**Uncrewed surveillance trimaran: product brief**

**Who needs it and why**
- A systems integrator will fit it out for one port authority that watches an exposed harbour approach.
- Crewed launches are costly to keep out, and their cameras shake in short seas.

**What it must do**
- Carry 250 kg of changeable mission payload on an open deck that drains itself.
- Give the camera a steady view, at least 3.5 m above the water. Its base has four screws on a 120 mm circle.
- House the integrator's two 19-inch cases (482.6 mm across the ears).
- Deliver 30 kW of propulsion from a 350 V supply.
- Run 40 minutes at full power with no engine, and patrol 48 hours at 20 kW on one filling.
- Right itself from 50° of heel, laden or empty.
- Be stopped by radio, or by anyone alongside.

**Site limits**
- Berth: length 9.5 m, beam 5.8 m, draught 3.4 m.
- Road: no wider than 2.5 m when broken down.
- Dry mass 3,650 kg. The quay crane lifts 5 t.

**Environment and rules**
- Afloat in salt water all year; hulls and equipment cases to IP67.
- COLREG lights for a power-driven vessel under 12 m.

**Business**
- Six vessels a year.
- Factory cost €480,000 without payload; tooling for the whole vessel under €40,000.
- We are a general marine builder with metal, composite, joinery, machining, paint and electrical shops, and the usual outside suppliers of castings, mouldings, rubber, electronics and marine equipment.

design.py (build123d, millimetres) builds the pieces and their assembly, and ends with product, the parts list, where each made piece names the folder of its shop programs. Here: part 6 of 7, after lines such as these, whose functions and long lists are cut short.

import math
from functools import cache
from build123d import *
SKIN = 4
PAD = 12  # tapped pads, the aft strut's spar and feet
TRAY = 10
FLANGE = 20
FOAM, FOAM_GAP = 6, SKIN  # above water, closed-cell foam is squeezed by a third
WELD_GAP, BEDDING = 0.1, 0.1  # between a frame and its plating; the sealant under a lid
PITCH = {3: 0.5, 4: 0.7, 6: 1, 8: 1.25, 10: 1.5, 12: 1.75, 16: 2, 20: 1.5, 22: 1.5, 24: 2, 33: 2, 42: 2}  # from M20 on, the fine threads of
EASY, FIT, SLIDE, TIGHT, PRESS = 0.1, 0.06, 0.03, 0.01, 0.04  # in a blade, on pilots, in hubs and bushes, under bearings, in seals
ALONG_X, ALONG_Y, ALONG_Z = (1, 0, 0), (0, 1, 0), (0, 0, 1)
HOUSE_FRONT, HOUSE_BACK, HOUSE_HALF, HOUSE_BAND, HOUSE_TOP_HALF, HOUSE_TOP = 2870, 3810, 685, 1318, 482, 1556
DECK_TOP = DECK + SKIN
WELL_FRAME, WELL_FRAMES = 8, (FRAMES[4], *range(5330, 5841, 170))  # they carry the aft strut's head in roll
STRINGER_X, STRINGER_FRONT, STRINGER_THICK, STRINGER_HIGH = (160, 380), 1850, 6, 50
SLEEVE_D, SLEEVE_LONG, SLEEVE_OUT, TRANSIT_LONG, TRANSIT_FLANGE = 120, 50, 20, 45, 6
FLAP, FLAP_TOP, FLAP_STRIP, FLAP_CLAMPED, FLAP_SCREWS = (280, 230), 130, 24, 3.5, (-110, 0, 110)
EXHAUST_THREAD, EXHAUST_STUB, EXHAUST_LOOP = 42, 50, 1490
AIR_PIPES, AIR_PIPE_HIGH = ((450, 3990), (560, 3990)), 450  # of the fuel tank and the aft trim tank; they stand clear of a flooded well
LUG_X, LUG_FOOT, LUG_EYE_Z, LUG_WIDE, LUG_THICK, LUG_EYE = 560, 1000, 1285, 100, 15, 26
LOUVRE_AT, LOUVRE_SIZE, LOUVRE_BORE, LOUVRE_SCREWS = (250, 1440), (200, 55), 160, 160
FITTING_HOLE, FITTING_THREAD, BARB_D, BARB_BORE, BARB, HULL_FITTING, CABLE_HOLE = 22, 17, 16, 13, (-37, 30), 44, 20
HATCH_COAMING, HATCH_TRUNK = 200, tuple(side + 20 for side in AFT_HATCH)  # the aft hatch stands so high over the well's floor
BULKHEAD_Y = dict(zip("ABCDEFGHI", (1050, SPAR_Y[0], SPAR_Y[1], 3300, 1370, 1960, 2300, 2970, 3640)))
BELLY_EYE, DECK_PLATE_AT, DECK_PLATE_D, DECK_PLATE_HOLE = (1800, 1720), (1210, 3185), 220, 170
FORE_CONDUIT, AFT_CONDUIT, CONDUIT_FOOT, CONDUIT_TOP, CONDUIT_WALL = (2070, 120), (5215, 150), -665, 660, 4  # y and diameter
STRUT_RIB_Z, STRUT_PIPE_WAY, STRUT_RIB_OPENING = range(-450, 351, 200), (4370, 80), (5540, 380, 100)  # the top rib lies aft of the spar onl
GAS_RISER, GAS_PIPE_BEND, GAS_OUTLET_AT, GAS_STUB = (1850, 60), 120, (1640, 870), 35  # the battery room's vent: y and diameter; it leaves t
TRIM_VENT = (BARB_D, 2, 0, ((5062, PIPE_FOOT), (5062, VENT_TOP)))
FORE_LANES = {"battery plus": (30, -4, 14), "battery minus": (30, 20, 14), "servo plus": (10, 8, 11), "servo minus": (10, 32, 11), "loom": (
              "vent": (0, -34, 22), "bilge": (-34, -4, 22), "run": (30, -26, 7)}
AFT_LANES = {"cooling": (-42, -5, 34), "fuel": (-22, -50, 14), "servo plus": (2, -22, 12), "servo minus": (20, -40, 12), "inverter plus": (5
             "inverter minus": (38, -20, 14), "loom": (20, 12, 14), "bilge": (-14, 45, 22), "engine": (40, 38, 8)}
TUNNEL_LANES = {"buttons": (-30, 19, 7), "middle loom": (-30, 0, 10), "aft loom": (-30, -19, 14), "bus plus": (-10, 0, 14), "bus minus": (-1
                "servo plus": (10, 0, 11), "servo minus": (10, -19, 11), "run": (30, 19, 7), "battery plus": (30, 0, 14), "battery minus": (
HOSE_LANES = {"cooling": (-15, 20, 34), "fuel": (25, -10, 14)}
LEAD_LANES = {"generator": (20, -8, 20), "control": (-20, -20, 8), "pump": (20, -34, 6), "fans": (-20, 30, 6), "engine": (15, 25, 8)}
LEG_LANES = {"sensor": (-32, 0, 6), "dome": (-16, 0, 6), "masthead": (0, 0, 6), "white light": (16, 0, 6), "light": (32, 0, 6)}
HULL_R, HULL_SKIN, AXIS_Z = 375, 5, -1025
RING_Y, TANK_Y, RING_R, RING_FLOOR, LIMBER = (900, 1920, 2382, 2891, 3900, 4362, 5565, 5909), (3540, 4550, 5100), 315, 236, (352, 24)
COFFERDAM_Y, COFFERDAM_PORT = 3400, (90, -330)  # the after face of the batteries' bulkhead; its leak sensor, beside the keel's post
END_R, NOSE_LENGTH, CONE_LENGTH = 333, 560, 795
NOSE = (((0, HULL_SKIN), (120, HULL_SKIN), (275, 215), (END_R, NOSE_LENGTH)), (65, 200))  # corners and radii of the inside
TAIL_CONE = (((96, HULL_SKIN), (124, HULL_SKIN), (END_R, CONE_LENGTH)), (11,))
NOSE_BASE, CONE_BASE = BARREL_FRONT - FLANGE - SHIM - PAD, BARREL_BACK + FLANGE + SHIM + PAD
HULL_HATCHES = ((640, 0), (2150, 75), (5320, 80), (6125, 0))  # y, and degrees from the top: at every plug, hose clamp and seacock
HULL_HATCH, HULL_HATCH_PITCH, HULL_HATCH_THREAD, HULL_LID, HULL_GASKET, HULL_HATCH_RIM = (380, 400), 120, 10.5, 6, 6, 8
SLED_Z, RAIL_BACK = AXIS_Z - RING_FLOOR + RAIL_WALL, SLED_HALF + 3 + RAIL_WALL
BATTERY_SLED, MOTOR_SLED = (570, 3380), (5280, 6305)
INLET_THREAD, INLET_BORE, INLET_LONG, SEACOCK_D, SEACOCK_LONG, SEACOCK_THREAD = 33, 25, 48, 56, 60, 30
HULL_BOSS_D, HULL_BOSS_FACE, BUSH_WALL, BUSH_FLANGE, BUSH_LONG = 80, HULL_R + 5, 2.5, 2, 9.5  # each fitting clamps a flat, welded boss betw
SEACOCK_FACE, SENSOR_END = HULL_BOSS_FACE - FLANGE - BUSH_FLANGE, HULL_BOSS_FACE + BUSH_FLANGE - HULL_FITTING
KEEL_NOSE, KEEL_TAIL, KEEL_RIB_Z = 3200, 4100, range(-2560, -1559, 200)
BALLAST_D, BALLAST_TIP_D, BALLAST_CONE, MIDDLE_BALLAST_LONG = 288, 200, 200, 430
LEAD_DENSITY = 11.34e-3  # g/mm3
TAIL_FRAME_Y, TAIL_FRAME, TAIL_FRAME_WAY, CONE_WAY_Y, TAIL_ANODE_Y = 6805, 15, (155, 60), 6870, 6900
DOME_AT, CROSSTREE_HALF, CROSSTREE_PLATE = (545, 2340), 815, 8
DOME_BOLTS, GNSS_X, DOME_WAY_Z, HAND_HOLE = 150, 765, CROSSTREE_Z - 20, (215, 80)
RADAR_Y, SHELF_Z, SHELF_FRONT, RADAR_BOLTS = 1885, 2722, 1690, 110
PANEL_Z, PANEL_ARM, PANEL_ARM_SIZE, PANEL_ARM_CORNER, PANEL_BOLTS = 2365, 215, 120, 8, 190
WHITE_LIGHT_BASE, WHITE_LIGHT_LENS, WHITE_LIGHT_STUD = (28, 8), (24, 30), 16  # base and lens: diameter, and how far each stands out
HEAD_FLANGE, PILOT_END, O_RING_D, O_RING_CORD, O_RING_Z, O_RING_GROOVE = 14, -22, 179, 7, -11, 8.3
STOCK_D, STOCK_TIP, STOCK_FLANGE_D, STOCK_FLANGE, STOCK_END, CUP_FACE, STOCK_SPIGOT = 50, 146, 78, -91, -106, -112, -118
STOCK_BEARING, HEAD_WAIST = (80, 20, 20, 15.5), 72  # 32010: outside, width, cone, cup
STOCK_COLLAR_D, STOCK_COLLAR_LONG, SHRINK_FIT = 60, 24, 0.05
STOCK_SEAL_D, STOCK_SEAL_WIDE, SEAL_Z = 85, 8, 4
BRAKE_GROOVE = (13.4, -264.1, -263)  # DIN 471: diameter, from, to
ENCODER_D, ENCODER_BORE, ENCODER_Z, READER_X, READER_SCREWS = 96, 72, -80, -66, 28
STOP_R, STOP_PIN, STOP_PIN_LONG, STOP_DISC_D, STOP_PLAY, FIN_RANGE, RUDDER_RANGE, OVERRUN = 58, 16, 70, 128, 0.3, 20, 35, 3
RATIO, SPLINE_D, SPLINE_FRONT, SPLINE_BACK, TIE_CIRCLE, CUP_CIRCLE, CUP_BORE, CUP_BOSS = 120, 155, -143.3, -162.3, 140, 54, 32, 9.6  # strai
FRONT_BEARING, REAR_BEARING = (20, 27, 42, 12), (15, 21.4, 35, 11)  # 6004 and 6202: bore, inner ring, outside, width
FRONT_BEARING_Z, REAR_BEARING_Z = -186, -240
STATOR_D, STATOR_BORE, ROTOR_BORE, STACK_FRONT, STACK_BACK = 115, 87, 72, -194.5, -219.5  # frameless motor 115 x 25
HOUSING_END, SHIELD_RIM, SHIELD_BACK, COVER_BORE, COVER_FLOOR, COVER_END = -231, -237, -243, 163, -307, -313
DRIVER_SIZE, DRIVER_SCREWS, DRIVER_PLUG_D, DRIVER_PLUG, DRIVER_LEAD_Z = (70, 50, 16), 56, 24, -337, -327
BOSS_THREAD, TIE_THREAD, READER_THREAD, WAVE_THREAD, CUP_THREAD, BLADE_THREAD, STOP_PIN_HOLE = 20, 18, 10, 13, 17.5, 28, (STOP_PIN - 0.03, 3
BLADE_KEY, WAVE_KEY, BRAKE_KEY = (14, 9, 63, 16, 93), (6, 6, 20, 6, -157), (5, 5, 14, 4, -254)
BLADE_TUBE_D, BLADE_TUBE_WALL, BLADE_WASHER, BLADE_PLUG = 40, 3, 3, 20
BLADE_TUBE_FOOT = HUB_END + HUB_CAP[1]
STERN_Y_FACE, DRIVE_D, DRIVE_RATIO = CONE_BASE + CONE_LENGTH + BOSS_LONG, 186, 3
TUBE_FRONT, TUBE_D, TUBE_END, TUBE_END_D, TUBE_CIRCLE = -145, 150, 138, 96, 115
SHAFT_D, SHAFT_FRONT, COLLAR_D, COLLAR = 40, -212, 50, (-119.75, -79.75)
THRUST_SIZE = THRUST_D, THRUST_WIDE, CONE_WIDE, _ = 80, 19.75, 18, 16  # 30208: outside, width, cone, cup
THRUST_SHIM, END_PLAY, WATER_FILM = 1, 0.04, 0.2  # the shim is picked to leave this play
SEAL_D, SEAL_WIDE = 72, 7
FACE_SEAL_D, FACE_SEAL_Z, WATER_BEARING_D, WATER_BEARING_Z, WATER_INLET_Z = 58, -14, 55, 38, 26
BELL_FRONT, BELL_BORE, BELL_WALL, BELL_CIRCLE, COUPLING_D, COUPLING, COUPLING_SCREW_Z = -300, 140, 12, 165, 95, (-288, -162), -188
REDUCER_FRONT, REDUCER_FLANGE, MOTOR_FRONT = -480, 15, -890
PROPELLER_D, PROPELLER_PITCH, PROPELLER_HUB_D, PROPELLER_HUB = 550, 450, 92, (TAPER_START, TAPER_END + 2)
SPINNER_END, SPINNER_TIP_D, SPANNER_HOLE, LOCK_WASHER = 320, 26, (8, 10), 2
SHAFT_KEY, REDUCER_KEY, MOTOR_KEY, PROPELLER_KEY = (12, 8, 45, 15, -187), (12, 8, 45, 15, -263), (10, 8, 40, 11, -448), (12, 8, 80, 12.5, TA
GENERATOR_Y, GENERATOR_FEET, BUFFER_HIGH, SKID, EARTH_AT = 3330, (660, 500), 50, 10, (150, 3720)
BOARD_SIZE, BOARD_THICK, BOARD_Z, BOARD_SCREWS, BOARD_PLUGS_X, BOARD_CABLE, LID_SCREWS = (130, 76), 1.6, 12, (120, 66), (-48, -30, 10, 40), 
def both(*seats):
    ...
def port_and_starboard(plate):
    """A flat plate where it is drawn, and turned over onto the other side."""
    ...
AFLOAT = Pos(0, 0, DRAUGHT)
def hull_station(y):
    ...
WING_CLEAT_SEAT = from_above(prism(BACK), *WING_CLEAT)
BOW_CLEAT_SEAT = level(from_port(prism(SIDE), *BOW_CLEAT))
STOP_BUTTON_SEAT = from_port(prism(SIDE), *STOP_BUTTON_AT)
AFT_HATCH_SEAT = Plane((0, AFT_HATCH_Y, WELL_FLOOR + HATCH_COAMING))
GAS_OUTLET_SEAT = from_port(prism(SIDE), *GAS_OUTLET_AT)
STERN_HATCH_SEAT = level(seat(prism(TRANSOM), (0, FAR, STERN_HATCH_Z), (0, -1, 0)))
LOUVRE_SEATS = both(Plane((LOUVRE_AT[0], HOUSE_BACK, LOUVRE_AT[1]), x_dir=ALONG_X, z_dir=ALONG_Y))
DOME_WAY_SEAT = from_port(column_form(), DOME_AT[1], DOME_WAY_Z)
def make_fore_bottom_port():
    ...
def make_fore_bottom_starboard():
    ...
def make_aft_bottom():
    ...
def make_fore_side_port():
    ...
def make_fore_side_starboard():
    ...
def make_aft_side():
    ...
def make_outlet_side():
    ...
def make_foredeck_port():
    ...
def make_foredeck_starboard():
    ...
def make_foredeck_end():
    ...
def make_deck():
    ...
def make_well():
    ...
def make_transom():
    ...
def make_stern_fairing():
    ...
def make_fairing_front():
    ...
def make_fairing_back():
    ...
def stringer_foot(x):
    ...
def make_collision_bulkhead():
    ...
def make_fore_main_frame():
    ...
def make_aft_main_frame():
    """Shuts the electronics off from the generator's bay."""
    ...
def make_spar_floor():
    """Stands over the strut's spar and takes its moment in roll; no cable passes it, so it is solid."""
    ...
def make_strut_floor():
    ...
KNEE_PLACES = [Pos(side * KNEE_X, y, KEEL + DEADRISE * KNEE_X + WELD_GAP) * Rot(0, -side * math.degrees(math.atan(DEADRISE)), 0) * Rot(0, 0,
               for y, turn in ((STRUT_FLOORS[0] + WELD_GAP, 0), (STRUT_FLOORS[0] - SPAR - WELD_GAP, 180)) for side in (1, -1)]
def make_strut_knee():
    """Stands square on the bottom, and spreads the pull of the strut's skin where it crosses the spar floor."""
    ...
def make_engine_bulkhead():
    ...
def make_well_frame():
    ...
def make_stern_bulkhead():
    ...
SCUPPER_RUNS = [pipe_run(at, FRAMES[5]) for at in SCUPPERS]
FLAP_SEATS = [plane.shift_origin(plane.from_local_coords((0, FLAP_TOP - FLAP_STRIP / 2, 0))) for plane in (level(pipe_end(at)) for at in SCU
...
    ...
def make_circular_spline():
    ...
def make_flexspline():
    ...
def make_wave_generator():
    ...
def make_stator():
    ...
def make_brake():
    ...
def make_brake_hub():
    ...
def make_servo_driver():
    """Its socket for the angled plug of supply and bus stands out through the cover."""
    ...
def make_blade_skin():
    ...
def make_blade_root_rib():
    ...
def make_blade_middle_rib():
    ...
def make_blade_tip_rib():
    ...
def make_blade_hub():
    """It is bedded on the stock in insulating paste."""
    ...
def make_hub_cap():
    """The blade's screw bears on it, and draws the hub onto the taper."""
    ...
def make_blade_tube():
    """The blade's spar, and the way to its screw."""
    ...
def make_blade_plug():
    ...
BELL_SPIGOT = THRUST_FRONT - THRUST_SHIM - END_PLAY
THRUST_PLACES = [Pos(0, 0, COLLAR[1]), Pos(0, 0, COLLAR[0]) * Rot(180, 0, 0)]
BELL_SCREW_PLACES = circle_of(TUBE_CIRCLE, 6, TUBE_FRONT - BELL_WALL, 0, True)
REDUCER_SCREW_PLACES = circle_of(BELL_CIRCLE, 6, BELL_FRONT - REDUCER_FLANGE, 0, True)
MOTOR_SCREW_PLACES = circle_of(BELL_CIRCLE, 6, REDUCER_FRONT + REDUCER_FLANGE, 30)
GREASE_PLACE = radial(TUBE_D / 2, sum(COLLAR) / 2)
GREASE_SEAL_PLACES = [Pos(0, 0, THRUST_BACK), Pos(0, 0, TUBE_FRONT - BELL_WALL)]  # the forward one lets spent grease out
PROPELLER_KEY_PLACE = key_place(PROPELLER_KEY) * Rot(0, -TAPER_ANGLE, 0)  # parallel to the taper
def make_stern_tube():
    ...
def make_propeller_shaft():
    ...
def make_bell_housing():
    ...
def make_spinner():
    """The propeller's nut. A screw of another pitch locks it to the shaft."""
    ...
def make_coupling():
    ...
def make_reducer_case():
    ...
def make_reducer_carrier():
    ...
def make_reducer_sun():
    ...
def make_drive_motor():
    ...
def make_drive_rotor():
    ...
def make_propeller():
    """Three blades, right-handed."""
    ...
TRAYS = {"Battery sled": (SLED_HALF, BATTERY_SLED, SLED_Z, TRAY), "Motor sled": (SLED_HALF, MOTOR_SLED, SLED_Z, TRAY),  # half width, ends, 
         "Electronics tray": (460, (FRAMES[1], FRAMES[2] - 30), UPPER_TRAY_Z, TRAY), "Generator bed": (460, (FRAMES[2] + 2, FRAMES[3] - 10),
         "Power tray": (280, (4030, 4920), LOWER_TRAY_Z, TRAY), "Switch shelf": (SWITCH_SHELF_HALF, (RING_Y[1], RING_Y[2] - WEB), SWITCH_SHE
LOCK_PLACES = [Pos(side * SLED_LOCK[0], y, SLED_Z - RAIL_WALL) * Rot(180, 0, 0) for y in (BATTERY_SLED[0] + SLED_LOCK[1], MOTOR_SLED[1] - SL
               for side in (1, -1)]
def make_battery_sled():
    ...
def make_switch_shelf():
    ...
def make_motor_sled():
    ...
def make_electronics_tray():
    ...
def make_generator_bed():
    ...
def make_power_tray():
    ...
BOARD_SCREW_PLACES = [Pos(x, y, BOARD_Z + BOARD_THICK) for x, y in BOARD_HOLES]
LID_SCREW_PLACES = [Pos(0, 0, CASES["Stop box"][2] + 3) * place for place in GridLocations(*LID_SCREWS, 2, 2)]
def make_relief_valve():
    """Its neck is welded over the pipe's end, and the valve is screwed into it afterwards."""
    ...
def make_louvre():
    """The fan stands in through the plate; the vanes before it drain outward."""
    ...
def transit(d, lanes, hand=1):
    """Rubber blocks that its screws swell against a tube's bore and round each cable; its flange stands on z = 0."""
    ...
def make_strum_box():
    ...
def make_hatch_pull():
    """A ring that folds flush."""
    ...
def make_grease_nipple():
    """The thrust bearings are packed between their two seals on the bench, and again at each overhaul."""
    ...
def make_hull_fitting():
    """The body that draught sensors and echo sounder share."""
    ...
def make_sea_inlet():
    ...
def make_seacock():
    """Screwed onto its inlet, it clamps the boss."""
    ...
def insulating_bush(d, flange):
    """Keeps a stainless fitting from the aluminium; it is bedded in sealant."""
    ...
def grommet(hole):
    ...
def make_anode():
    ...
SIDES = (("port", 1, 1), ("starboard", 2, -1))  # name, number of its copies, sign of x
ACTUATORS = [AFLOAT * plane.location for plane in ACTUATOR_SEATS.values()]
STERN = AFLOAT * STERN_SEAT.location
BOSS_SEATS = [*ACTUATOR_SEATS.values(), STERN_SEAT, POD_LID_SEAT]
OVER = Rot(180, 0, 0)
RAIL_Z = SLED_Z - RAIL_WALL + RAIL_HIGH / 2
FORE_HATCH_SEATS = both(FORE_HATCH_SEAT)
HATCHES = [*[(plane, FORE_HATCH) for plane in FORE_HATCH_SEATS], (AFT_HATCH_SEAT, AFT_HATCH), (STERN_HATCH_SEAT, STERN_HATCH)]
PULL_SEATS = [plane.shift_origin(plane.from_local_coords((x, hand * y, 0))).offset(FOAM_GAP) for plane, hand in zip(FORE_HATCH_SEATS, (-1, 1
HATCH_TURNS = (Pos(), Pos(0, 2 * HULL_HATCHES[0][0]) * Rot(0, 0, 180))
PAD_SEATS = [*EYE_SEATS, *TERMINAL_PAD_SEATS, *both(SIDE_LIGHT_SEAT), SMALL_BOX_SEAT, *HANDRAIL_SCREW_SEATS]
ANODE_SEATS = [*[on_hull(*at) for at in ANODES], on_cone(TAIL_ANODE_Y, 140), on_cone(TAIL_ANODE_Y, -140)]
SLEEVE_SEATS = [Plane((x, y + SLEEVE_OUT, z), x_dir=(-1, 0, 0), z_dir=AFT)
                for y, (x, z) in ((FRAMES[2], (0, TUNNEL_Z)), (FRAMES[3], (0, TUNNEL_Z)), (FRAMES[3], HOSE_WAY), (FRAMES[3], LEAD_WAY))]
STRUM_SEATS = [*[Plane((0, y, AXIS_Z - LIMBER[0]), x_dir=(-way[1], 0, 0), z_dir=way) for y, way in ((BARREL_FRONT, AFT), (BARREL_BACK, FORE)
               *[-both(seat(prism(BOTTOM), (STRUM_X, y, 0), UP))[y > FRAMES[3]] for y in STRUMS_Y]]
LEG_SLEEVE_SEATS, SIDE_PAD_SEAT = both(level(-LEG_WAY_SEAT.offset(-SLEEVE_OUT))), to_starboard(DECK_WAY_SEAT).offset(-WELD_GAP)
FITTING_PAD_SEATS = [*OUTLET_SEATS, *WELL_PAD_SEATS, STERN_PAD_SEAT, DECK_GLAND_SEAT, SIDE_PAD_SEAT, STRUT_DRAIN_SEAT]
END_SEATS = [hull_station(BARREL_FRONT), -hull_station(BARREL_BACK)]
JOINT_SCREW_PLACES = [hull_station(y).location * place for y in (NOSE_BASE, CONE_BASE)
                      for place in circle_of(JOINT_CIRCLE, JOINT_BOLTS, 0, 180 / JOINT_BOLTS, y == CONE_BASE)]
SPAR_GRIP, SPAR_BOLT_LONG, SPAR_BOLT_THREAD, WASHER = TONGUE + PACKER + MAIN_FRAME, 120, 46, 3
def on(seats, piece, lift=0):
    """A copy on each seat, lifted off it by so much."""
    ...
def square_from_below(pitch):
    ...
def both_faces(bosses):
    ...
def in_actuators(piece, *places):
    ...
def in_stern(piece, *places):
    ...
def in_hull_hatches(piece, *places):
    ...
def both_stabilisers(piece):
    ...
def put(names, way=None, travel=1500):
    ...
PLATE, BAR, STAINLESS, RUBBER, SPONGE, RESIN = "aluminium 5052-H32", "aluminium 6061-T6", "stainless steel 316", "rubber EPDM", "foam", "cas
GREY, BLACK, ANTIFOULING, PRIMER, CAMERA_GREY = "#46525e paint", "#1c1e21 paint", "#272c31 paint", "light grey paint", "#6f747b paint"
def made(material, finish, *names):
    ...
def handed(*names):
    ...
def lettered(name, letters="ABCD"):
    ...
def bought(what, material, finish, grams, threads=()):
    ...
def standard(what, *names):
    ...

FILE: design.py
def thread(male, d, depth, place=Pos()):
    """From a place down its z."""
    return {"male": male, "d": d, "pitch": PITCH[d], "from": list(place.position), "to": list((place * Pos(0, 0, -depth)).position)}


def tapped(d, depth, places):
    return [thread(False, d, depth, place) for place in places]


WAVE_SET = f"strain wave reducer, cup component set 45, {RATIO} to 1, 402 N m"
TORQUE_MOTOR, HOLDING_BRAKE = "frameless torque motor 115 x 25, bore 72, 24 V, 4.3 N m, Hall sensors", "spring-applied brake 24 V, 4 N m, bore 14"
ENCODER, THRUST_BEARING, FACE_SEAL = f"absolute magnetic ring encoder {ENCODER_D}, bore {ENCODER_BORE}", "tapered roller bearing ISO 355, size 30208", "bellows face seal for a 40 shaft, with locking collar"
OUTPUT_BEARING = "tapered roller bearing ISO 355, size 32010, packed with grease"
DRIVE_MOTOR, REDUCER = "water-cooled permanent-magnet motor 350 V 30 kW, 3000 rpm, with resolver", f"planetary reducer {DRIVE_RATIO} to 1, 450 N m"
CAMERA_UNIT = "thermal and daylight camera on pan and tilt servo motors, 24 V 10 W, IP69, with slip ring"
DOME_UNIT, RADAR_UNIT = "satellite antenna 350 with two servo motors, 24 V 60 W", "radome radar 400 with scanner motor, 24 V 25 W"
STOP_CASE = "enclosure 160 x 100 x 58 with clear, sealed lid and membrane cable entries"

PIECES = {
    **made(PLATE, GREY, *handed("Fore bottom", "Fore side", "Foredeck", "Stub top", "Fore top", "Middle top", "Aft top", "Wing chin", "Wing belly", "Wing tail",
                                "Inner side", "Aft strut skin"),
           "Aft bottom", "Aft side", "Foredeck end", "Deck", "Well", "Transom", "Stern fairing", "Fairing front", "Fairing back", "Fore hatch", "Aft hatch",
           "House roof", "House front", "House back", "Stub chin", "Stub belly", "Stub tail", "Stub trailing edge", "Wing trailing edge", "Outrigger sole",
           "Outrigger transom", "Tube plug", "Fore strut skin", "Fore strut tail", "Fore strut web", "Aft strut end", "Turtle back", "Engine bulkhead",
           "Stern bulkhead", "Fore hatch ring", "Aft hatch ring", "Stern hatch ring", "Stern hatch", "Outlet side", "Lifting lug",
           "Hatch side", "Hatch end", "Hatch land", "Flap strip"),
    **made(PLATE, PRIMER, "Collision bulkhead", "Fore main frame", "Aft main frame", "Well frame", "Spar floor", "Strut floor", "Pad", "Cleat pad", "Bow cleat pad",
           "Fitting pad", "Button pad", "Arch web", "Side coaming", "End coaming", "Stub rib", "Mast pad", "Fore spar", "Aft spar", "Fore doubler", "Aft doubler",
           "Packer", "Root rib", *lettered("Wing rib"), *lettered("Nose rib", "ABC"), *lettered("Tail rib", "ABC"), *lettered("Outrigger bulkhead", BULKHEAD_Y),
           "Fore strut spar", "Aft strut spar", "Ring frame", "Tank bulkhead", "Fuel bulkhead", "Trim bulkhead", "Hatch rib", "Hatch rail", "Tail frame",
           "Stabiliser spar", *TRAYS, *lettered("Trunk web"), "Strut nose rib", "Strut tail rib", "Cofferdam bulkhead", "Keel rib", "Flap pad", "Hub cap",
           "Strut knee"),
    **made(PLATE, ANTIFOULING, "Fore shell", "Middle shell", "Aft shell", "Hull hatch", "Joint shim", "End ring", "Nose flange", "Tail flange", "Nose",
           "Tail cone", "Stabiliser skin", "Stabiliser tip", "Rudder arm", "Pod skin", "Pod floor", "Pod cap", "Blade skin", "Blade root rib",
           "Blade middle rib", "Blade tip rib", "Keel skin", "Bulb shell", "Bulb end", "Inlet boss", "Sensor boss"),
    **made(PLATE, BLACK, "Mast foot", "Arch outer skin", "Arch inner skin", "Arch front", "Arch back", *handed("Column"), "Column cap", "Crosstree",
           "Crosstree belly", "Radar shelf", "Shelf belly", "Panel plate"),
    **made(BAR, GREY, "Bow eye", "Stub nose tube", *handed("Nose tube"), "Handrail", "Handrail bar"),
    **made(BAR, PRIMER, "Stringer", "Scupper pipe", "Fore conduit", "Aft conduit", "Sleeve", "Filler pipe", "Fuel vent pipe", "Trim vent pipe", "Fuel pipe",
           "Battery rail", "Motor rail", "Keel post", "Gas riser", "Gas elbow", "Lead guide"),
    **made(BAR, BLACK, "Panel arm", "Camera riser"),
    **made(BAR, ANTIFOULING, "Boss", "Blade hub", "Blade tube"),
    **made(BAR, "dark grey anodised aluminium", "Bearing head", "Spacer", "Motor housing", "End shield", "Driver cover", "Stern tube", "Bell housing", "Pod lid"),
    **made(STAINLESS, "stainless steel", "Stock", "Stock collar", "Rotor shaft", "Propeller shaft", "Fin stop", "Rudder stop"),
    **made("phosphor bronze", "bronze", "Spinner"),
    **made("FR4", "green plastic", "Stop board"),
    **made(RESIN, "dark grey plastic", "Bulb fill"),
    **made(SPONGE, "black rubber", "Fore hatch gasket", "Aft hatch gasket", "Stern hatch gasket", "House gasket", "Root gasket"),
    **made(RUBBER, "black rubber", "Hull hatch gasket", "Joint gasket", "Scupper flap"),

    # Screws are A4-70. They go in with threadlocker, which also keeps them from the aluminium; studs, hull fittings, louvres, handrails with their screws and the mast's feet are bedded in sealant.
    **standard("ISO4762 M3x8", "Board screw"),
    **standard("ISO4762 M3x20", "Reader screw"),
    **standard("ISO4762 M4x12", "Driver screw", "Lid screw"),
    **standard("ISO4762 M4x50", "Brake screw"),
    **standard("ISO4762 M6x12", "Wave screw"),
    **standard("ISO4762 M6x80", "Cover screw"),
    **standard("ISO4762 M8x12", "Lock screw", "Earth screw"),
    **standard("ISO4762 M8x16", "Unit screw"),
    **standard("ISO4762 M8x20", "Dome screw", "Radar screw", "Panel screw"),
    **standard("ISO4762 M8x25", "Camera screw"),
    **standard("ISO4762 M8x180", "Tie screw"),
    **standard("ISO4762 M8x30", "Boss screw", "Bell screw", "Reducer screw", "Motor screw"),
    **standard("ISO4762 M10x20", "Handrail screw"),
    **standard("ISO4762 M10x25", "Joint screw"),
    **standard("ISO4762 M10x50", "Terminal screw"),
    **standard("ISO4762 M12x25", "Generator screw"),
    **standard("ISO4762 M12x35", "Mast screw"),
    **standard("ISO4762 M12x30", "Cleat screw"),
    **standard("ISO4762 M6x16", "Louvre screw"),
    **standard("ISO4762 M8x60", "Spinner screw"),
    **standard("ISO7380 M6x16", "Hatch screw"),
    **standard("ISO7380 M6x20", "Hull hatch screw", "Flap screw"),
    **standard("ISO7380 M8x16", "House screw"),
    **standard("ISO4762 M16x45", "Blade screw"),
    **standard("ISO4026 M8x20", "Coupling screw"),
    **standard("ISO7089 M20", "Spar washer"),
    **standard("ISO7040 M20", "Spar nut"),
    **standard("ISO4032 M16", "Hull nut"),
    **standard("ISO4032 M10", "Pull nut"),
    "Spar bolt": bought(f"hexagon bolt ISO 4014 M20 x {SPAR_BOLT_LONG}, A4-70", STAINLESS, "stainless steel", 370,
                        [thread(True, 20, SPAR_BOLT_THREAD, Pos(0, 0, SPAR_BOLT_THREAD - SPAR_BOLT_LONG)) | {"pitch": 2.5}]),
    "Cup screw": {"bought": "ISO4762 M12x30", "finish": "blackened steel"},  # class 12.9, as the reducer's maker asks
    "Lock washer": bought("wedge lock washer pair M8", STAINLESS, "stainless steel", 2),
    "Stop pin": bought(f"hardened dowel pin ISO 8734 {STOP_PIN} x {STOP_PIN_LONG}", "bearing steel", "steel", 110),
    "O-ring": {"bought": f"ORING {O_RING_D}x{O_RING_CORD}", "material": "rubber NBR"},
    **{f"{name} bearing {part} ring": {"bought": f"BEARING {size}"} for name, size in (("Front", 6004), ("Rear", 6202)) for part in ("inner", "outer")},
    **{f"{name} key": bought(f"parallel key DIN 6885 A {w} x {h} x {length}",
                             *((STAINLESS, "stainless steel") if name in ("Blade", "Propeller") else ("steel C45", "steel")), round(w * h * length * 0.0075))
       for name, (w, h, length, _, _) in (("Blade", BLADE_KEY), ("Wave", WAVE_KEY), ("Brake", BRAKE_KEY), ("Shaft", SHAFT_KEY), ("Motor", MOTOR_KEY),
                                          ("Propeller", PROPELLER_KEY))},
    "Wave washer": bought("large washer ISO 7094 6", "steel", "zinc steel", 5),
    "Blade washer": bought("wedge lock washer pair M16", STAINLESS, "stainless steel", 7),
    "Blade plug": bought(f"ribbed rubber plug for a {BLADE_TUBE_D} x {BLADE_TUBE_WALL} tube", RUBBER, "black rubber", 25),
    "Brake clip": {**bought("shaft circlip DIN 471 14 x 1, groove 13.4 x 1.1", "spring steel", "blackened steel", 0.7), "flexible": True},
    "Stock cone": bought(OUTPUT_BEARING, "bearing steel", "steel", 245),
    "Stock cup": bought(OUTPUT_BEARING, "bearing steel", "steel", 125),
    "Stock seal": bought(f"shaft seal {STOCK_COLLAR_D} x {STOCK_SEAL_D} x {STOCK_SEAL_WIDE} AS, stainless spring", "rubber NBR", "black rubber", 45),
    "Lip seal": bought(f"shaft seal 40 x {SEAL_D} x {SEAL_WIDE} AS", "rubber NBR", "black rubber", 40),
    "Encoder ring": bought(ENCODER, "steel", "steel", 245),
    "Encoder reader": bought(ENCODER, "aluminium", "black plastic", 32),
    "Circular spline": bought(WAVE_SET, "steel", "steel", 1150),
    "Flexspline": bought(WAVE_SET, "steel", "steel", 460),
    "Wave generator": bought(WAVE_SET, "steel", "steel", 690),
    "Actuator stator": bought(TORQUE_MOTOR, "laminated silicon steel", "copper", 919),
    "Actuator rotor": bought(TORQUE_MOTOR, "steel ring with neodymium magnets", "nickel", 367),
    "Brake": bought(HOLDING_BRAKE, "steel", "blackened steel", 1100),
    "Brake hub": bought(HOLDING_BRAKE, "steel", "steel", 40),
    "Servo driver": bought("servo drive 24 V 45 A, CANopen, with brake output and keyed plug", "aluminium", "black plastic", 120,
                           tapped(4, 9, circle_of(DRIVER_SCREWS, 2, COVER_FLOOR, 0, True))),
    "Thrust cone": bought(THRUST_BEARING, "bearing steel", "steel", 281),
    "Thrust cup": bought(THRUST_BEARING, "bearing steel", "steel", 139),
    "Thrust shim": bought(f"shim ring 63 x {THRUST_D} x {THRUST_SHIM}, steel, DIN 988", "steel", "steel", 15),
    "Grease nipple": bought("grease nipple M8", STAINLESS, "stainless steel", 7, [thread(True, 8, 8)]),
    "Face seal seat": bought(FACE_SEAL, "silicon carbide", "black plastic", 60),
    "Face seal head": bought(FACE_SEAL, STAINLESS, "stainless steel", 220),
    "Water bearing": bought(f"water-lubricated stern bearing {SHAFT_D} x {WATER_BEARING_D} x {TUBE_END - WATER_BEARING_Z}", "phenolic laminate", "black plastic", 190),
    "Coupling": bought("flexible jaw coupling size 42, bores 40, 450 N m", "steel", "steel", 3600,
                       tapped(8, 27, [radial(COUPLING_D / 2, COUPLING_SCREW_Z, 90)])),
    "Reducer case": bought(REDUCER, "steel", "blackened steel", 11500),
    "Reducer carrier": bought(REDUCER, "steel", "steel", 5500),
    "Reducer sun": bought(REDUCER, "steel", "steel", 1600),
    "Drive motor": bought(DRIVE_MOTOR, "aluminium", "blue paint", 38000, tapped(8, 18, circle_of(BELL_CIRCLE, 6, REDUCER_FRONT, 30))),
    "Drive rotor": bought(DRIVE_MOTOR, "steel", "steel", 19000),

    "Propeller": bought(f"three-bladed propeller {PROPELLER_D} x {PROPELLER_PITCH}, taper 1:10 for a 40 shaft", "nickel aluminium bronze", "bronze", 16000),
    "Generator": bought("variable-speed marine diesel generator 350 V 20 kW, with its own impeller pump for sea water, fuel valve and CAN", "cast iron", "white paint", 250000),
    "Buffer": bought("rubber buffer 75 x 50, M12, stud and tapped hole", "rubber NR on steel plates", "black rubber", 420,
                     [thread(True, 12, 14), thread(False, 12, 18, Pos(0, 0, BUFFER_HIGH))]),
    "Battery module": bought("lithium iron phosphate module 58 V 5 kWh, with protection, thermistors, fuse, CAN and sealed plugs", "aluminium", "blue paint", 50000),
    "Inverter": bought("water-cooled motor inverter 350 V 150 A", "aluminium", "aluminium", 9000),
    "Cooling set": bought("coolant and sea-water pumps 24 V 90 W, with tank and exchanger", "copper-nickel", "copper", 6000),
    "Trim pump": bought("reversible vane pump 24 V 200 W, 25 l/min, ignition protected, with a relief valve at 0.5 bar", "bronze", "bronze", 2500),
    "Fuel pump": bought("diesel feed pump 24 V 30 W, 0.5 bar, with check valve", "aluminium", "aluminium", 1200),
    "Fuel filter": bought("diesel filter with water separator, and a deaerator for the engine's return", "aluminium", "white paint", 1500),
    "Fuel cock": bought("diesel shut-off valve M20 x 1.5 for an 8 hose, opened by 24 V 10 W and shut by a spring, with a hand override", STAINLESS, "stainless steel", 450,
                        [thread(True, 20, PAD)]),
    "Battery switch": bought("battery disconnect unit 350 V 200 A, IP67: a sealed contactor and a 160 A 700 V DC fuse in each pole, and a service plug", "aluminium",
                             "orange paint", 4500),
    "Aerosol extinguisher": bought("aerosol extinguisher for 2 m3, fired by heat or by 24 V, in its bracket", "steel", "red paint", 1400),
    "Gas detector": bought("cell off-gas, hydrogen and smoke detector 24 V 1 W", "plastic", "white plastic", 150),
    "Relief valve": bought(f"relief valve with weld-on neck for a {GAS_RISER[1]} pipe, opens at 20 mbar, with flame screen and breathing membrane, IP68", BAR, GREY, 450),
    "Strainer": bought("sea-water strainer for a 25 hose", "plastic", "grey plastic", 700),
    "Waterlock": bought("waterlock 3.5 l for a 40 exhaust hose", "plastic", "grey plastic", 900),
    "Servo contactors": bought("two contactors 24 V 250 A in series, with mirror contacts, precharge and two fused outputs", "plastic", "grey plastic", 1500),
    "Bilge pump": bought("self-priming bilge pump 24 V 50 W, ignition protected, with check valve and a switch that senses water and not oil", "plastic", "red plastic", 900),
    "Strum box": bought("strum box for a 16 hose", "ABS", "white plastic", 35),
    "Junction box": bought("fused junction box 24 V and CAN, IP67", "plastic", "grey plastic", 700),
    "Inertial unit": bought("inertial measuring unit 24 V 3 W", "aluminium", "orange paint", 500),
    "Control box": bought("19 inch case 24 V 150 W: autopilot, computer, switch, radios and transponder", "aluminium", "black paint", 18000),
    "Power box": bought("19 inch case 24 V 200 A: fused outputs and payload computer", "aluminium", "black paint", 16000),
    "Contactor box": bought("contactor box 350 V 200 A, with fuses, precharge and insulation monitor", "steel", "grey paint", 14000),
    "Converter": bought("converter 350 V to 24 V 3 kW", "aluminium", "aluminium", 5000),
    "Backup battery": bought("lithium iron phosphate battery 24 V 100 Ah, with protection and fuse", "plastic", "black plastic", 21000),
    "Battery isolator": bought("marine battery isolator switch 24 V 275 A, on and off, surface mount, IP67", "plastic", "red plastic", 300),
    "Extinguisher": bought("automatic engine-bay extinguisher 3 kg, in its bracket", "steel", "red paint", 5500),
    "Stop box": bought(STOP_CASE, "polycarbonate", "grey plastic", 220,
                       [*tapped(3, 8, [Pos(0, 0, -BOARD_THICK) * p for p in BOARD_SCREW_PLACES]),
                        *tapped(4, 12, [Pos(0, 0, -3) * p for p in LID_SCREW_PLACES])]),
    "Stop box lid": bought(STOP_CASE, "polycarbonate", "clear", 58),
    "Stop button": bought("screw-in emergency stop button M22 x 1.5, 40 mm head, twist release, 2 NC, with plug, IP67", STAINLESS, "red plastic", 110,
                          [thread(True, 22, FITTING_THREAD)]),
    "Eye bolt": bought("eye bolt DIN 580 M10", STAINLESS, "stainless steel", 93, [thread(True, 10, 17)]),
    **{f"{place} cleat": bought(f"{kind} cleat 150, for two M12 screws", STAINLESS, "#2a2c30 paint", 550) for place, kind in (("Wing", "cross"), ("Bow", "folding"))},
    "Hatch pull": bought("flush lifting ring 46, M10 stud", STAINLESS, "#2a2c30 paint", 80, [thread(True, 10, 16)]),
    "Deck plate": bought(f"inspection plate {DECK_PLATE_D} with screw lid", "ABS", GREY, 400),
    "Hose connector": bought("hose connector M20 x 1.5 for a 16 hose", STAINLESS, "stainless steel", 60, [thread(True, 20, PAD)]),
    "Level sensor": bought("tank pressure sensor 24 V, 0 to 0.25 bar, M20 x 1.5, with plug", STAINLESS, "stainless steel", 100, [thread(True, 20, PAD)]),
    "Hull outlet": bought("skin fitting M20 x 1.5 for a 16 hose", STAINLESS, "stainless steel", 70, [thread(True, 20, FITTING_THREAD)]),
    "Air pipe": bought(f"tank air pipe {AIR_PIPE_HIGH} with float valve and flame screen, M20 x 1.5", "aluminium", GREY, 700, [thread(True, 20, FITTING_THREAD)]),
    "Fuel filler": bought("weld-on filler neck for a 50 pipe, with sealed cap", BAR, "aluminium", 240),
    "Exhaust outlet": bought(f"exhaust outlet M{EXHAUST_THREAD} x 2 for a 40 hose, with flap and insulating washers", STAINLESS, "stainless steel", 420,
                             [thread(True, EXHAUST_THREAD, 22)]),
    "Exhaust nut": bought(f"back nut M{EXHAUST_THREAD} x 2", STAINLESS, "stainless steel", 140, [thread(False, EXHAUST_THREAD, 10, Pos(0, 0, 10))]),
    "Louvre": bought("water-trap louvre 200 with fan 24 V 60 W, and a shutter that the fan's supply opens and a spring shuts, IP67 when shut", "aluminium", GREY, 1800, tapped(6, 15, square_from_below(LOUVRE_SCREWS))),
    **{f"{name} transit": bought(f"round multi-cable transit for a {d - 2 * CONDUIT_WALL} bore, with {len(lanes)} ways", RUBBER, "black rubber", 7 * d)
       for name, d, lanes in (("Fore", FORE_CONDUIT[1], FORE_LANES), ("Aft", AFT_CONDUIT[1], AFT_LANES), ("Tunnel", SLEEVE_D, TUNNEL_LANES),
                              ("Hose", SLEEVE_D, HOSE_LANES), ("Lead", SLEEVE_D, LEAD_LANES), ("Leg", SLEEVE_D, LEG_LANES))},
    "Cable gland": bought("cable gland M20 x 1.5, long thread, IP68", "PA6", "black plastic", 15, [thread(True, 20, FITTING_THREAD)]),
    "Anode": bought("weld-on hull anode 1.2 kg", "aluminium", "aluminium", 1200),
    "Draught sensor": bought("through-hull pressure sensor 24 V, M16", STAINLESS, "stainless steel", 120, [thread(True, 16, HULL_FITTING)]),
    "Echo sounder": bought("through-hull echo sounder 24 V, M16", STAINLESS, "stainless steel", 120, [thread(True, 16, HULL_FITTING)]),
    **{f"{name} bush": bought(f"flanged insulating bush for M{d}, {BUSH_LONG} long", "phenolic laminate", "brown plastic", grams)
       for name, d, grams in (("Sensor", 16, 5), ("Inlet", INLET_THREAD, 10))},
    "Sea inlet": bought(f"intake with grille M{INLET_THREAD} x 2, bore {INLET_BORE}", STAINLESS, "stainless steel", 230, [thread(True, INLET_THREAD, INLET_LONG)]),
    "Seacock": bought(f"flanged seacock M{INLET_THREAD} x 2, opened by 24 V and shut by a spring", STAINLESS, "stainless steel", 800,
                      [thread(False, INLET_THREAD, SEACOCK_THREAD)]),
    "Grommet": bought(f"rubber grommet for a {CABLE_HOLE} mm hole, {SKIN} mm panel", RUBBER, "black rubber", 4),
    **{name: bought(f"{form} keel weight of solid cast lead, {BALLAST_D} across", "lead", "lead", round(casting.volume * LEAD_DENSITY, -2))
       for name, form, casting in (("Ballast", "tapered", make_ballast()), ("Middle ballast", "straight", make_middle_ballast()))},
    **{f"{end} fill": bought(f"epoxy resin with microballoons, poured at the {end.lower()}", "epoxy resin", ANTIFOULING, round(flange_fill(shape).volume * 0.7e-3, -2))
       for end, shape in (("Nose", NOSE), ("Tail", TAIL_CONE))},
    "Wing terminal": bought("flat satellite terminal 24 V 75 W", "plastic", GREY, 4500),
    "Camera base": bought(CAMERA_UNIT, "aluminium", CAMERA_GREY, 1100),
    "Camera arm": bought(CAMERA_UNIT, "aluminium", CAMERA_GREY, 1300),
    "Camera head": bought(CAMERA_UNIT, "aluminium", CAMERA_GREY, 2600),
    "Thermal window": bought(CAMERA_UNIT, "germanium", "black plastic", 35),
    "Daylight window": bought(CAMERA_UNIT, "glass", "black plastic", 15),
    "Dome": bought(DOME_UNIT, "glass laminate", "#0b0b0d plastic", 3200, tapped(8, 16, square_from_below(DOME_BOLTS))),
    "Dome yoke": bought(DOME_UNIT, "aluminium", "aluminium", 1400),
    "Dome dish": bought(DOME_UNIT, "aluminium", "white paint", 900),
    "Radome": bought(RADAR_UNIT, "plastic", "#0b0b0d plastic", 4200, tapped(8, 16, square_from_below(RADAR_BOLTS))),
    "Radar scanner": bought(RADAR_UNIT, "aluminium", "aluminium", 1200),
    "Sensor panel": bought("flat-panel radio antenna 24 V 40 W", "aluminium", "#79828d paint", 6000, tapped(8, 16, square_from_below(PANEL_BOLTS))),
    "Small box": bought("radio stop receiver 24 V 2 W, M10 stud", "plastic", "#3a3d42 plastic", 300, [thread(True, 10, 16)]),
    **{f"{side} light": bought(f"{colour} side light 24 V 2 W, M10 stud", "polycarbonate", f"{colour} plastic", 90, [thread(True, 10, 16)])
       for side, colour in (("Port", "red"), ("Starboard", "green"))},
    "White light": bought("all-round white navigation light, one of a pair of 180 degree halves, 2 nautical miles, LED 24 V 2 W, IP67, M10 stud",
                          "polycarbonate", "white plastic", 30, [thread(True, 10, WHITE_LIGHT_STUD)]),
    "Positioning antenna": bought("satellite positioning antenna, M8 stud", "plastic", "white plastic", 110, [thread(True, 8, CROSSTREE_PLATE)]),
}

STOCK_PARTS = (("Stock", 1), ("Flexspline", 1), ("Cup screw", 8), ("Encoder ring", 1), ("Stock cone", 2), ("Stock collar", 1), ("Hub cap", 1),
               *[(f"Blade {part}", 1) for part in ("key", "washer", "screw", "plug", "hub", "tube", "skin", "root rib", "middle rib", "tip rib")])
ROTOR_PARTS = ("Rotor shaft", "Actuator rotor", "Front bearing inner ring", "Rear bearing inner ring", "Wave key", "Brake key", "Wave generator", "Wave washer",
               "Wave screw", "Brake hub", "Brake clip")
BONDED = (("Actuator stator", "Motor housing"), ("Front bearing outer ring", "Motor housing"), ("Rear bearing outer ring", "End shield"),
          ("Actuator rotor", "Rotor shaft"))
NUMBERED = list(enumerate(ACTUATOR_SEATS, 1))


def hinge(name, on_body, place, axis=ALONG_Z, travel=None):
    joint = {"name": name, "type": "hinge", "on": on_body, "moves": name, "at": [round(v, 4) for v in place.position], "axis": [round(v, 6) for v in axis]}
    return {**joint, "range": list(travel)} if travel else joint


def drive(joint, fixed, moving, rated, peak, speed, brake=False):
    return {"joint": joint, "by": put([fixed, moving])["put"], "rated": rated, "peak": peak, "speed": speed, "brake": brake}


def pose(seconds, turns, pitch, roll, helm, pan, tilt):
    fins = {"port fore fin": pitch + roll, "starboard fore fin": roll - pitch, "port aft fin": roll - pitch, "starboard aft fin": pitch + roll}
    domes = {f"{side} dome {axis}": angle for side, _, _ in SIDES for axis, angle in (("azimuth", -pan), ("elevation", abs(tilt)))}
    return {"move": {"propeller": 360 * turns, "radar scanner": 45 * turns, "rudder": helm, "camera pan": pan, "camera tilt": tilt, **fins, **domes},
            "seconds": seconds}


if __name__ == "__main__":
    assembly = Compound(children=[
        AFLOAT * make_middle_shell(),  # Middle shell-1
        AFLOAT * make_fore_shell(),  # Fore shell-1
        AFLOAT * make_aft_shell(),  # Aft shell-1
        *on(map(hull_station, RING_Y), make_ring_frame()),  # Ring frame
        AFLOAT * hull_station(TANK_Y[0]).location * make_tank_bulkhead(),  # Tank bulkhead-1
        AFLOAT * hull_station(TANK_Y[1]).location * make_fuel_bulkhead(),  # Fuel bulkhead-1
        *[AFLOAT * hull_station(TANK_Y[2] - PAD).location * Pos(*at) * make_fuel_pipe() for at in FUEL_PORTS],  # Fuel pipe
        AFLOAT * hull_station(TANK_Y[2]).location * make_trim_bulkhead(),  # Trim bulkhead-1
        *[AFLOAT * Pos(s * RAIL_BACK, BATTERY_SLED[0], RAIL_Z) * Rot(0, 90 + 90 * s, 0) * make_battery_rail() for s in (1, -1)],  # Battery rail
        *[AFLOAT * Pos(s * RAIL_BACK, MOTOR_SLED[1], RAIL_Z) * Rot(180, 90 + 90 * s, 0) * make_motor_rail() for s in (1, -1)],  # Motor rail
        AFLOAT * hull_station(COFFERDAM_Y).location * make_cofferdam_bulkhead(),  # Cofferdam bulkhead-1
        AFLOAT * make_keel_post(),  # Keel post-1
        *[AFLOAT * Pos(0, 0, z) * make_keel_rib() for z in KEEL_RIB_Z],  # Keel rib
        AFLOAT * make_keel_skin(),  # Keel skin-1
        AFLOAT * make_bulb_shell(),  # Bulb shell-1
        *on(BULB_END_SEATS, make_bulb_end()),  # Bulb end
        *on(BALLAST_SEATS, make_ballast()),  # Ballast
        AFLOAT * MIDDLE_BALLAST_SEAT.location * make_middle_ballast(),  # Middle ballast-1
        AFLOAT * make_bulb_fill(),  # Bulb fill-1
        *on(END_SEATS, make_end_ring()),  # End ring
        *on(END_SEATS, make_joint_gasket(), FLANGE),  # Joint gasket
        *on(END_SEATS, make_joint_shim(), FLANGE),  # Joint shim
        AFLOAT * hull_station(NOSE_BASE + PAD).location * make_nose_flange(),  # Nose flange-1
        AFLOAT * hull_station(NOSE_BASE - NOSE_LENGTH).location * OVER * make_nose(),  # Nose-1
        AFLOAT * hull_station(CONE_BASE).location * make_tail_flange(),  # Tail flange-1
        AFLOAT * hull_station(CONE_BASE + CONE_LENGTH).location * make_tail_cone(),  # Tail cone-1
        *[AFLOAT * place * socket_screw(10, 25) for place in JOINT_SCREW_PLACES],  # Joint screw
        *on(BOSS_SEATS, make_boss()),  # Boss
        *on(ANODE_SEATS, make_anode()),  # Anode
        AFLOAT * hull_station(NOSE_BASE).location * flange_fill(NOSE),  # Nose fill-1
        AFLOAT * hull_station(CONE_BASE).location * OVER * flange_fill(TAIL_CONE),  # Tail fill-1
        AFLOAT * hull_station(TAIL_FRAME_Y).location * make_tail_frame(),  # Tail frame-1
        *both_stabilisers(make_stabiliser_spar()),  # Stabiliser spar
        *both_stabilisers(make_stabiliser_skin()),  # Stabiliser skin
        *both_stabilisers(make_stabiliser_tip()),  # Stabiliser tip
        AFLOAT * make_rudder_arm(),  # Rudder arm-1
        AFLOAT * make_pod_skin(),  # Pod skin-1
        AFLOAT * make_pod_floor(),  # Pod floor-1
        AFLOAT * make_pod_cap(),  # Pod cap-1
        AFLOAT * POD_LID_SEAT.location * make_pod_lid(),  # Pod lid-1
        AFLOAT * make_lead_guide(),  # Lead guide-1
        *in_hull_hatches(make_hatch_rib(), *HATCH_TURNS),  # Hatch rib
        *in_hull_hatches(make_hatch_rail(), *[turn * HATCH_RAIL_SEAT.location for turn in HATCH_TURNS]),  # Hatch rail
        *in_hull_hatches(make_hull_hatch_gasket()),  # Hull hatch gasket
        *in_hull_hatches(make_hull_hatch()),  # Hull hatch
        *on([plane for at in HULL_HATCHES for plane in hull_hatch_screws(at, HULL_R + HULL_LID + BEDDING)], button_screw(6, 20)),  # Hull hatch screw
        *on(SENSOR_SEATS, make_sensor_boss()),  # Sensor boss
        *on(INLET_SEATS, make_inlet_boss()),  # Inlet boss
        *on(both_faces(SENSOR_SEATS), insulating_bush(16, 44)),  # Sensor bush
        *on(both_faces(INLET_SEATS), insulating_bush(INLET_THREAD, 64)),  # Inlet bush
        *on(SENSOR_SEATS[:2], make_hull_fitting(), BUSH_FLANGE),  # Draught sensor
        AFLOAT * SENSOR_SEATS[2].offset(BUSH_FLANGE).location * make_hull_fitting(),  # Echo sounder-1
        *on(INLET_SEATS, make_sea_inlet(), BUSH_FLANGE),  # Sea inlet
        *on(INLET_SEATS, make_seacock(), SEACOCK_FACE - HULL_BOSS_FACE),  # Seacock
        *on(SENSOR_SEATS, nut(16, 24, 14.8), -FLANGE - BUSH_FLANGE - 14.8),  # Hull nut
        AFLOAT * make_battery_sled(),  # Battery sled-1
        AFLOAT * make_switch_shelf(),  # Switch shelf-1
        AFLOAT * make_motor_sled(),  # Motor sled-1
        *[AFLOAT * place * socket_screw(8, 12) for place in LOCK_PLACES],  # Lock screw
        *in_actuators(make_bearing_head()),  # Bearing head
        *in_actuators(taper_cone(STOCK_BEARING, STOCK_D), *STOCK_BEARING_PLACES),  # Stock cone
        *in_actuators(taper_cup(STOCK_BEARING), *STOCK_BEARING_PLACES),  # Stock cup
        *in_actuators(make_stock_collar()),  # Stock collar
        *in_actuators(make_stock_seal(), *STOCK_SEAL_PLACES),  # Stock seal
        *in_stern(make_lip_seal(), *GREASE_SEAL_PLACES),  # Lip seal
        *on(BOSS_SEATS, make_o_ring(), O_RING_Z),  # O-ring
        *[AFLOAT * plane.location * place * socket_screw(8, 30) for plane in BOSS_SEATS for place in BOSS_SCREW_PLACES],  # Boss screw
        *in_actuators(dowel(STOP_PIN, STOP_PIN_LONG), STOP_PIN_PLACE * Pos(0, 0, -STOP_PIN_HOLE[1])),  # Stop pin
        *in_actuators(make_stock()),  # Stock
        *[actuator * make_fin_stop() for actuator in ACTUATORS[:-1]],  # Fin stop
        ACTUATORS[-1] * make_rudder_stop(),  # Rudder stop-1
        *in_actuators(circlip(BRAKE_GROOVE, 17.6)),  # Brake clip
        *in_actuators(make_encoder_ring()),  # Encoder ring
        *in_actuators(make_encoder_reader()),  # Encoder reader
        *in_actuators(socket_screw(3, 20), *[place * Pos(0, 0, 12) for place in READER_PLACES]),  # Reader screw
        *in_actuators(make_flexspline()),  # Flexspline
        *in_actuators(socket_screw(12, 30), *CUP_SCREW_PLACES),  # Cup screw
        *in_actuators(make_spacer()),  # Spacer
        *in_actuators(make_circular_spline()),  # Circular spline
        *in_actuators(make_wave_generator()),  # Wave generator
        *in_actuators(ring(6.6, 22, SPLINE_FRONT, SPLINE_FRONT + 2)),  # Wave washer
        *in_actuators(socket_screw(6, 12), Pos(0, 0, SPLINE_FRONT + 2)),  # Wave screw
        *in_actuators(key(WAVE_KEY), key_place(WAVE_KEY)),  # Wave key
        *in_actuators(make_motor_housing()),  # Motor housing
        *in_actuators(make_stator()),  # Actuator stator
        *in_actuators(ring(ROTOR_BORE, STATOR_BORE - 1.2, STACK_BACK, STACK_FRONT)),  # Actuator rotor
        *in_actuators(make_rotor_shaft()),  # Rotor shaft
        *in_actuators(inner_ring(FRONT_BEARING), Pos(0, 0, FRONT_BEARING_Z)),  # Front bearing inner ring
        *in_actuators(outer_ring(FRONT_BEARING), Pos(0, 0, FRONT_BEARING_Z)),  # Front bearing outer ring
        *in_actuators(inner_ring(REAR_BEARING), Pos(0, 0, REAR_BEARING_Z)),  # Rear bearing inner ring
        *in_actuators(outer_ring(REAR_BEARING), Pos(0, 0, REAR_BEARING_Z)),  # Rear bearing outer ring
        *in_actuators(make_end_shield()),  # End shield
        *in_actuators(socket_screw(8, 180), *TIE_PLACES),  # Tie screw
        *in_actuators(make_brake()),  # Brake
        *in_actuators(make_brake_hub()),  # Brake hub
        *in_actuators(key(BRAKE_KEY), key_place(BRAKE_KEY)),  # Brake key
        *in_actuators(socket_screw(4, 50), *BRAKE_SCREW_PLACES),  # Brake screw
        *in_actuators(make_driver_cover()),  # Driver cover
        *in_actuators(make_servo_driver()),  # Servo driver
        *in_actuators(socket_screw(4, 12), *DRIVER_SCREW_PLACES),  # Driver screw
        *in_actuators(socket_screw(6, 80), *COVER_SCREW_PLACES),  # Cover screw
        *in_actuators(key(BLADE_KEY), key_place(BLADE_KEY)),  # Blade key
        *in_actuators(make_blade_hub()),  # Blade hub
        *in_actuators(make_blade_root_rib()),  # Blade root rib
        *in_actuators(make_blade_middle_rib()),  # Blade middle rib
        *in_actuators(make_blade_tip_rib()),  # Blade tip rib
        *in_actuators(make_blade_skin()),  # Blade skin
        *in_actuators(make_hub_cap()),  # Hub cap
        *in_actuators(make_blade_tube()),  # Blade tube
        *in_actuators(ring(17, 25.4, BLADE_TUBE_FOOT, BLADE_TUBE_FOOT + BLADE_WASHER)),  # Blade washer
        *in_actuators(socket_screw(16, 45), Pos(0, 0, BLADE_TUBE_FOOT + BLADE_WASHER)),  # Blade screw
        *in_actuators(make_blade_plug()),  # Blade plug
        STERN * make_stern_tube(),  # Stern tube-1
        STERN * make_propeller_shaft(),  # Propeller shaft-1
        STERN * make_bell_housing(),  # Bell housing-1
        STERN * make_coupling(),  # Coupling-1
        STERN * make_reducer_case(),  # Reducer case-1
        STERN * make_reducer_carrier(),  # Reducer carrier-1
        STERN * make_reducer_sun(),  # Reducer sun-1
        STERN * make_drive_motor(),  # Drive motor-1
        STERN * make_drive_rotor(),  # Drive rotor-1
        STERN * make_propeller(),  # Propeller-1
        STERN * make_spinner(),  # Spinner-1
        STERN * ring(SHAFT_D + WATER_FILM, WATER_BEARING_D + SLIDE, WATER_BEARING_Z, TUBE_END),  # Water bearing-1
        STERN * ring(SHAFT_D + 2, FACE_SEAL_D + 2 * PRESS, FACE_SEAL_Z, 0),  # Face seal seat-1
        STERN * ring(SHAFT_D - SLIDE - 2 * PRESS, FACE_SEAL_D - 2, FACE_SEAL_Z - 32, FACE_SEAL_Z - 0.02),  # Face seal head-1
        STERN * ring(63, THRUST_D - 0.2, BELL_SPIGOT, BELL_SPIGOT + THRUST_SHIM),  # Thrust shim-1
        *in_stern(taper_cone(THRUST_SIZE, SHAFT_D), *THRUST_PLACES),  # Thrust cone

        *in_stern(taper_cup(THRUST_SIZE), *THRUST_PLACES),  # Thrust cup
        *in_stern(socket_screw(8, 30), *BELL_SCREW_PLACES),  # Bell screw
        *in_stern(socket_screw(8, 30), *REDUCER_SCREW_PLACES),  # Reducer screw
        *in_stern(socket_screw(8, 30), *MOTOR_SCREW_PLACES),  # Motor screw
        *in_stern(key(SHAFT_KEY), key_place(SHAFT_KEY), key_place(REDUCER_KEY)),  # Shaft key
        STERN * key_place(MOTOR_KEY) * key(MOTOR_KEY),  # Motor key-1
        STERN * PROPELLER_KEY_PLACE * key(PROPELLER_KEY),  # Propeller key-1
        STERN * GREASE_PLACE * make_grease_nipple(),  # Grease nipple-1
        STERN * radial(SHAFT_D / 2 + 20, COUPLING_SCREW_Z, 90) * set_screw(8, 20),  # Coupling screw-1
        STERN * ring(8.7, 16.6, SPINNER_END, SPINNER_END + LOCK_WASHER),  # Lock washer-1
        STERN * Pos(0, 0, SPINNER_END + LOCK_WASHER) * socket_screw(8, 60),  # Spinner screw-1
        AFLOAT * make_fore_strut_skin(),  # Fore strut skin-1
        AFLOAT * make_fore_strut_spar(),  # Fore strut spar-1
        AFLOAT * make_fore_strut_web(),  # Fore strut web-1
        *port_and_starboard(make_fore_strut_tail()),  # Fore strut tail
        AFLOAT * make_aft_strut_spar(),  # Aft strut spar-1
        *[AFLOAT * Pos(0, 0, z) * make_strut_nose_rib() for z in STRUT_RIB_Z[:-1]],  # Strut nose rib
        *[AFLOAT * Pos(0, 0, z) * make_strut_tail_rib() for z in STRUT_RIB_Z],  # Strut tail rib
        AFLOAT * make_aft_strut_end(),  # Aft strut end-1
        AFLOAT * make_turtle_back(),  # Turtle back-1
        AFLOAT * make_aft_strut_skin_port(),  # Aft strut skin port-1
        AFLOAT * make_aft_strut_skin_starboard(),  # Aft strut skin starboard-1
        AFLOAT * Pos(0, FORE_CONDUIT[0]) * make_fore_conduit(),  # Fore conduit-1
        AFLOAT * Pos(0, AFT_CONDUIT[0]) * make_aft_conduit(),  # Aft conduit-1
        AFLOAT * make_filler_pipe(),  # Filler pipe-1
        AFLOAT * make_fuel_vent_pipe(),  # Fuel vent pipe-1
        AFLOAT * Pos(0, TRIM_VENT[3][0][0]) * make_trim_vent_pipe(),  # Trim vent pipe-1
        AFLOAT * Pos(0, GAS_RISER[0]) * make_gas_riser(),  # Gas riser-1
        AFLOAT * make_gas_elbow(),  # Gas elbow-1
        AFLOAT * GAS_OUTLET_SEAT.offset(GAS_STUB).location * make_relief_valve(),  # Relief valve-1
        AFLOAT * Pos(0, FORE_CONDUIT[0], CONDUIT_TOP) * transit(FORE_CONDUIT[1], FORE_LANES),  # Fore transit-1
        AFLOAT * Pos(0, AFT_CONDUIT[0], CONDUIT_TOP) * transit(AFT_CONDUIT[1], AFT_LANES),  # Aft transit-1
        *on([*SLEEVE_SEATS, *LEG_SLEEVE_SEATS], make_sleeve()),  # Sleeve
        *on(SLEEVE_SEATS[:2], transit(SLEEVE_D, TUNNEL_LANES, -1)),  # Tunnel transit
        AFLOAT * SLEEVE_SEATS[2].location * transit(SLEEVE_D, HOSE_LANES, -1),  # Hose transit-1
        AFLOAT * SLEEVE_SEATS[3].location * transit(SLEEVE_D, LEAD_LANES, -1),  # Lead transit-1
        *on(STRUM_SEATS, make_strum_box()),  # Strum box
        AFLOAT * make_fore_bottom_port(),  # Fore bottom port-1
        AFLOAT * make_fore_bottom_starboard(),  # Fore bottom starboard-1
        AFLOAT * make_fore_side_port(),  # Fore side port-1
        AFLOAT * make_fore_side_starboard(),  # Fore side starboard-1
        AFLOAT * make_foredeck_port(),  # Foredeck port-1
        AFLOAT * make_foredeck_starboard(),  # Foredeck starboard-1
        *port_and_starboard(make_aft_bottom()),  # Aft bottom
        AFLOAT * make_aft_side(),  # Aft side-1
        AFLOAT * make_outlet_side(),  # Outlet side-1
        AFLOAT * make_foredeck_end(),  # Foredeck end-1
        AFLOAT * make_deck(),  # Deck-1
        AFLOAT * make_well(),  # Well-1
        AFLOAT * make_transom(),  # Transom-1
        AFLOAT * make_stern_fairing(),  # Stern fairing-1
        AFLOAT * make_fairing_front(),  # Fairing front-1
        AFLOAT * make_fairing_back(),  # Fairing back-1
        AFLOAT * make_collision_bulkhead(),  # Collision bulkhead-1
        AFLOAT * make_fore_main_frame(),  # Fore main frame-1
        AFLOAT * make_aft_main_frame(),  # Aft main frame-1
        AFLOAT * make_engine_bulkhead(),  # Engine bulkhead-1
        AFLOAT * make_stern_bulkhead(),  # Stern bulkhead-1
        AFLOAT * make_electronics_tray(),  # Electronics tray-1
        AFLOAT * make_generator_bed(),  # Generator bed-1
        AFLOAT * make_power_tray(),  # Power tray-1
        *[AFLOAT * Pos(0, y - WELL_FRAMES[0]) * make_well_frame() for y in WELL_FRAMES],  # Well frame
        AFLOAT * make_spar_floor(),  # Spar floor-1
        AFLOAT * make_strut_floor(),  # Strut floor-1
        *[AFLOAT * place * make_strut_knee() for place in KNEE_PLACES],  # Strut knee
        *[AFLOAT * Pos(s * LUG_X, 0) * make_lifting_lug() for s in (1, -1)],  # Lifting lug
        *on([plane for plane, _, _ in SCUPPER_RUNS], make_scupper_pipe()),  # Scupper pipe
        *on(FLAP_SEATS, make_flap_pad()),  # Flap pad
        *on(FLAP_SEATS, make_scupper_flap(), SKIN),  # Scupper flap
        *on(FLAP_SEATS, make_flap_strip(), SKIN + FLAP_CLAMPED),  # Flap strip
        *on(FLAP_SCREW_SEATS, button_screw(6, 20), 2 * SKIN + FLAP_CLAMPED),  # Flap screw
        AFLOAT * STEM_SEAT.location * make_bow_eye(),  # Bow eye-1
        *[AFLOAT * Pos(s * x, STRINGER_FRONT, stringer_foot(x)) * make_stringer() for x in STRINGER_X for s in (1, -1)],  # Stringer
        *on(PAD_SEATS, make_pad()),  # Pad
        *on(both(WING_CLEAT_SEAT), make_cleat_pad()),  # Cleat pad
        *on(both(BOW_CLEAT_SEAT), make_bow_cleat_pad(), -2 * WELD_GAP),  # Bow cleat pad
        *on(FITTING_PAD_SEATS, make_fitting_pad()),  # Fitting pad
        *on(both(STOP_BUTTON_SEAT), make_button_pad()),  # Button pad
        *on(LEG_SLEEVE_SEATS, transit(SLEEVE_D, LEG_LANES)),  # Leg transit
        *on(both(DOME_WAY_SEAT), grommet(CABLE_HOLE)),  # Grommet
        *on(FORE_HATCH_SEATS, make_fore_hatch_ring()),  # Fore hatch ring
        *on(FORE_HATCH_SEATS, make_fore_hatch_gasket()),  # Fore hatch gasket
        *on([-FORE_HATCH_SEATS[0].offset(2 * FOAM_GAP + SKIN), FORE_HATCH_SEATS[1]], make_fore_hatch(), FOAM_GAP),  # Fore hatch
        *on(PULL_SEATS, make_hatch_pull(), SKIN),  # Hatch pull
        *on([-plane for plane in PULL_SEATS], nut(10, 16, 8.4)),  # Pull nut
        AFLOAT * STERN_HATCH_SEAT.location * make_stern_hatch_ring(),  # Stern hatch ring-1
        AFLOAT * STERN_HATCH_SEAT.location * make_stern_hatch_gasket(),  # Stern hatch gasket-1
        AFLOAT * STERN_HATCH_SEAT.offset(FOAM_GAP).location * make_stern_hatch(),  # Stern hatch-1
        AFLOAT * AFT_HATCH_SEAT.location * make_aft_hatch_ring(),  # Aft hatch ring-1
        AFLOAT * AFT_HATCH_SEAT.location * make_hatch_land(),  # Hatch land-1
        *[AFLOAT * AFT_HATCH_SEAT.location * Rot(0, 0, turn) * Pos(0, HATCH_TRUNK[0] / 2) * make_hatch_side() for turn in (90, -90)],  # Hatch side
        *[AFLOAT * AFT_HATCH_SEAT.location * Rot(0, 0, turn) * Pos(0, HATCH_TRUNK[1] / 2) * make_hatch_end() for turn in (0, 180)],  # Hatch end
        AFLOAT * AFT_HATCH_SEAT.location * make_aft_hatch_gasket(),  # Aft hatch gasket-1
        AFLOAT * AFT_HATCH_SEAT.offset(FOAM_GAP).location * make_aft_hatch(),  # Aft hatch-1
        *[AFLOAT * plane.offset(FOAM_GAP + SKIN).location * place * button_screw(6, 16) for plane, size in HATCHES for place in hatch_screws(size)],  # Hatch screw
        *port_and_starboard(make_side_coaming()),  # Side coaming
        *[AFLOAT * Pos(0, y, DECK_TOP) * make_end_coaming() for y in (HOUSE_FRONT + 1 + TRAY / 2, HOUSE_BACK - 1 - TRAY / 2)],  # End coaming
        AFLOAT * make_house_gasket(),  # House gasket-1
        AFLOAT * make_house_roof(),  # House roof-1
        AFLOAT * make_house_front(),  # House front-1
        AFLOAT * make_house_back(),  # House back-1
        *on(LOUVRE_SEATS, make_louvre(), SKIN),  # Louvre
        *[AFLOAT * plane.location * place * socket_screw(6, 16) for plane in LOUVRE_SEATS for place in square_from_below(LOUVRE_SCREWS)],  # Louvre screw
        *on(HOUSE_SCREW_SEATS, button_screw(8, 16), SKIN),  # House screw
        AFLOAT * make_stub_top_port(),  # Stub top port-1
        AFLOAT * make_stub_top_starboard(),  # Stub top starboard-1
        *port_and_starboard(make_stub_chin()),  # Stub chin
        *port_and_starboard(make_stub_belly()),  # Stub belly
        *port_and_starboard(make_stub_tail()),  # Stub tail
        *port_and_starboard(make_stub_trailing_edge()),  # Stub trailing edge
        *port_and_starboard(make_stub_rib()),  # Stub rib
        *port_and_starboard(make_trunk_web("A")),  # Trunk web A
        *port_and_starboard(make_trunk_web("B")),  # Trunk web B
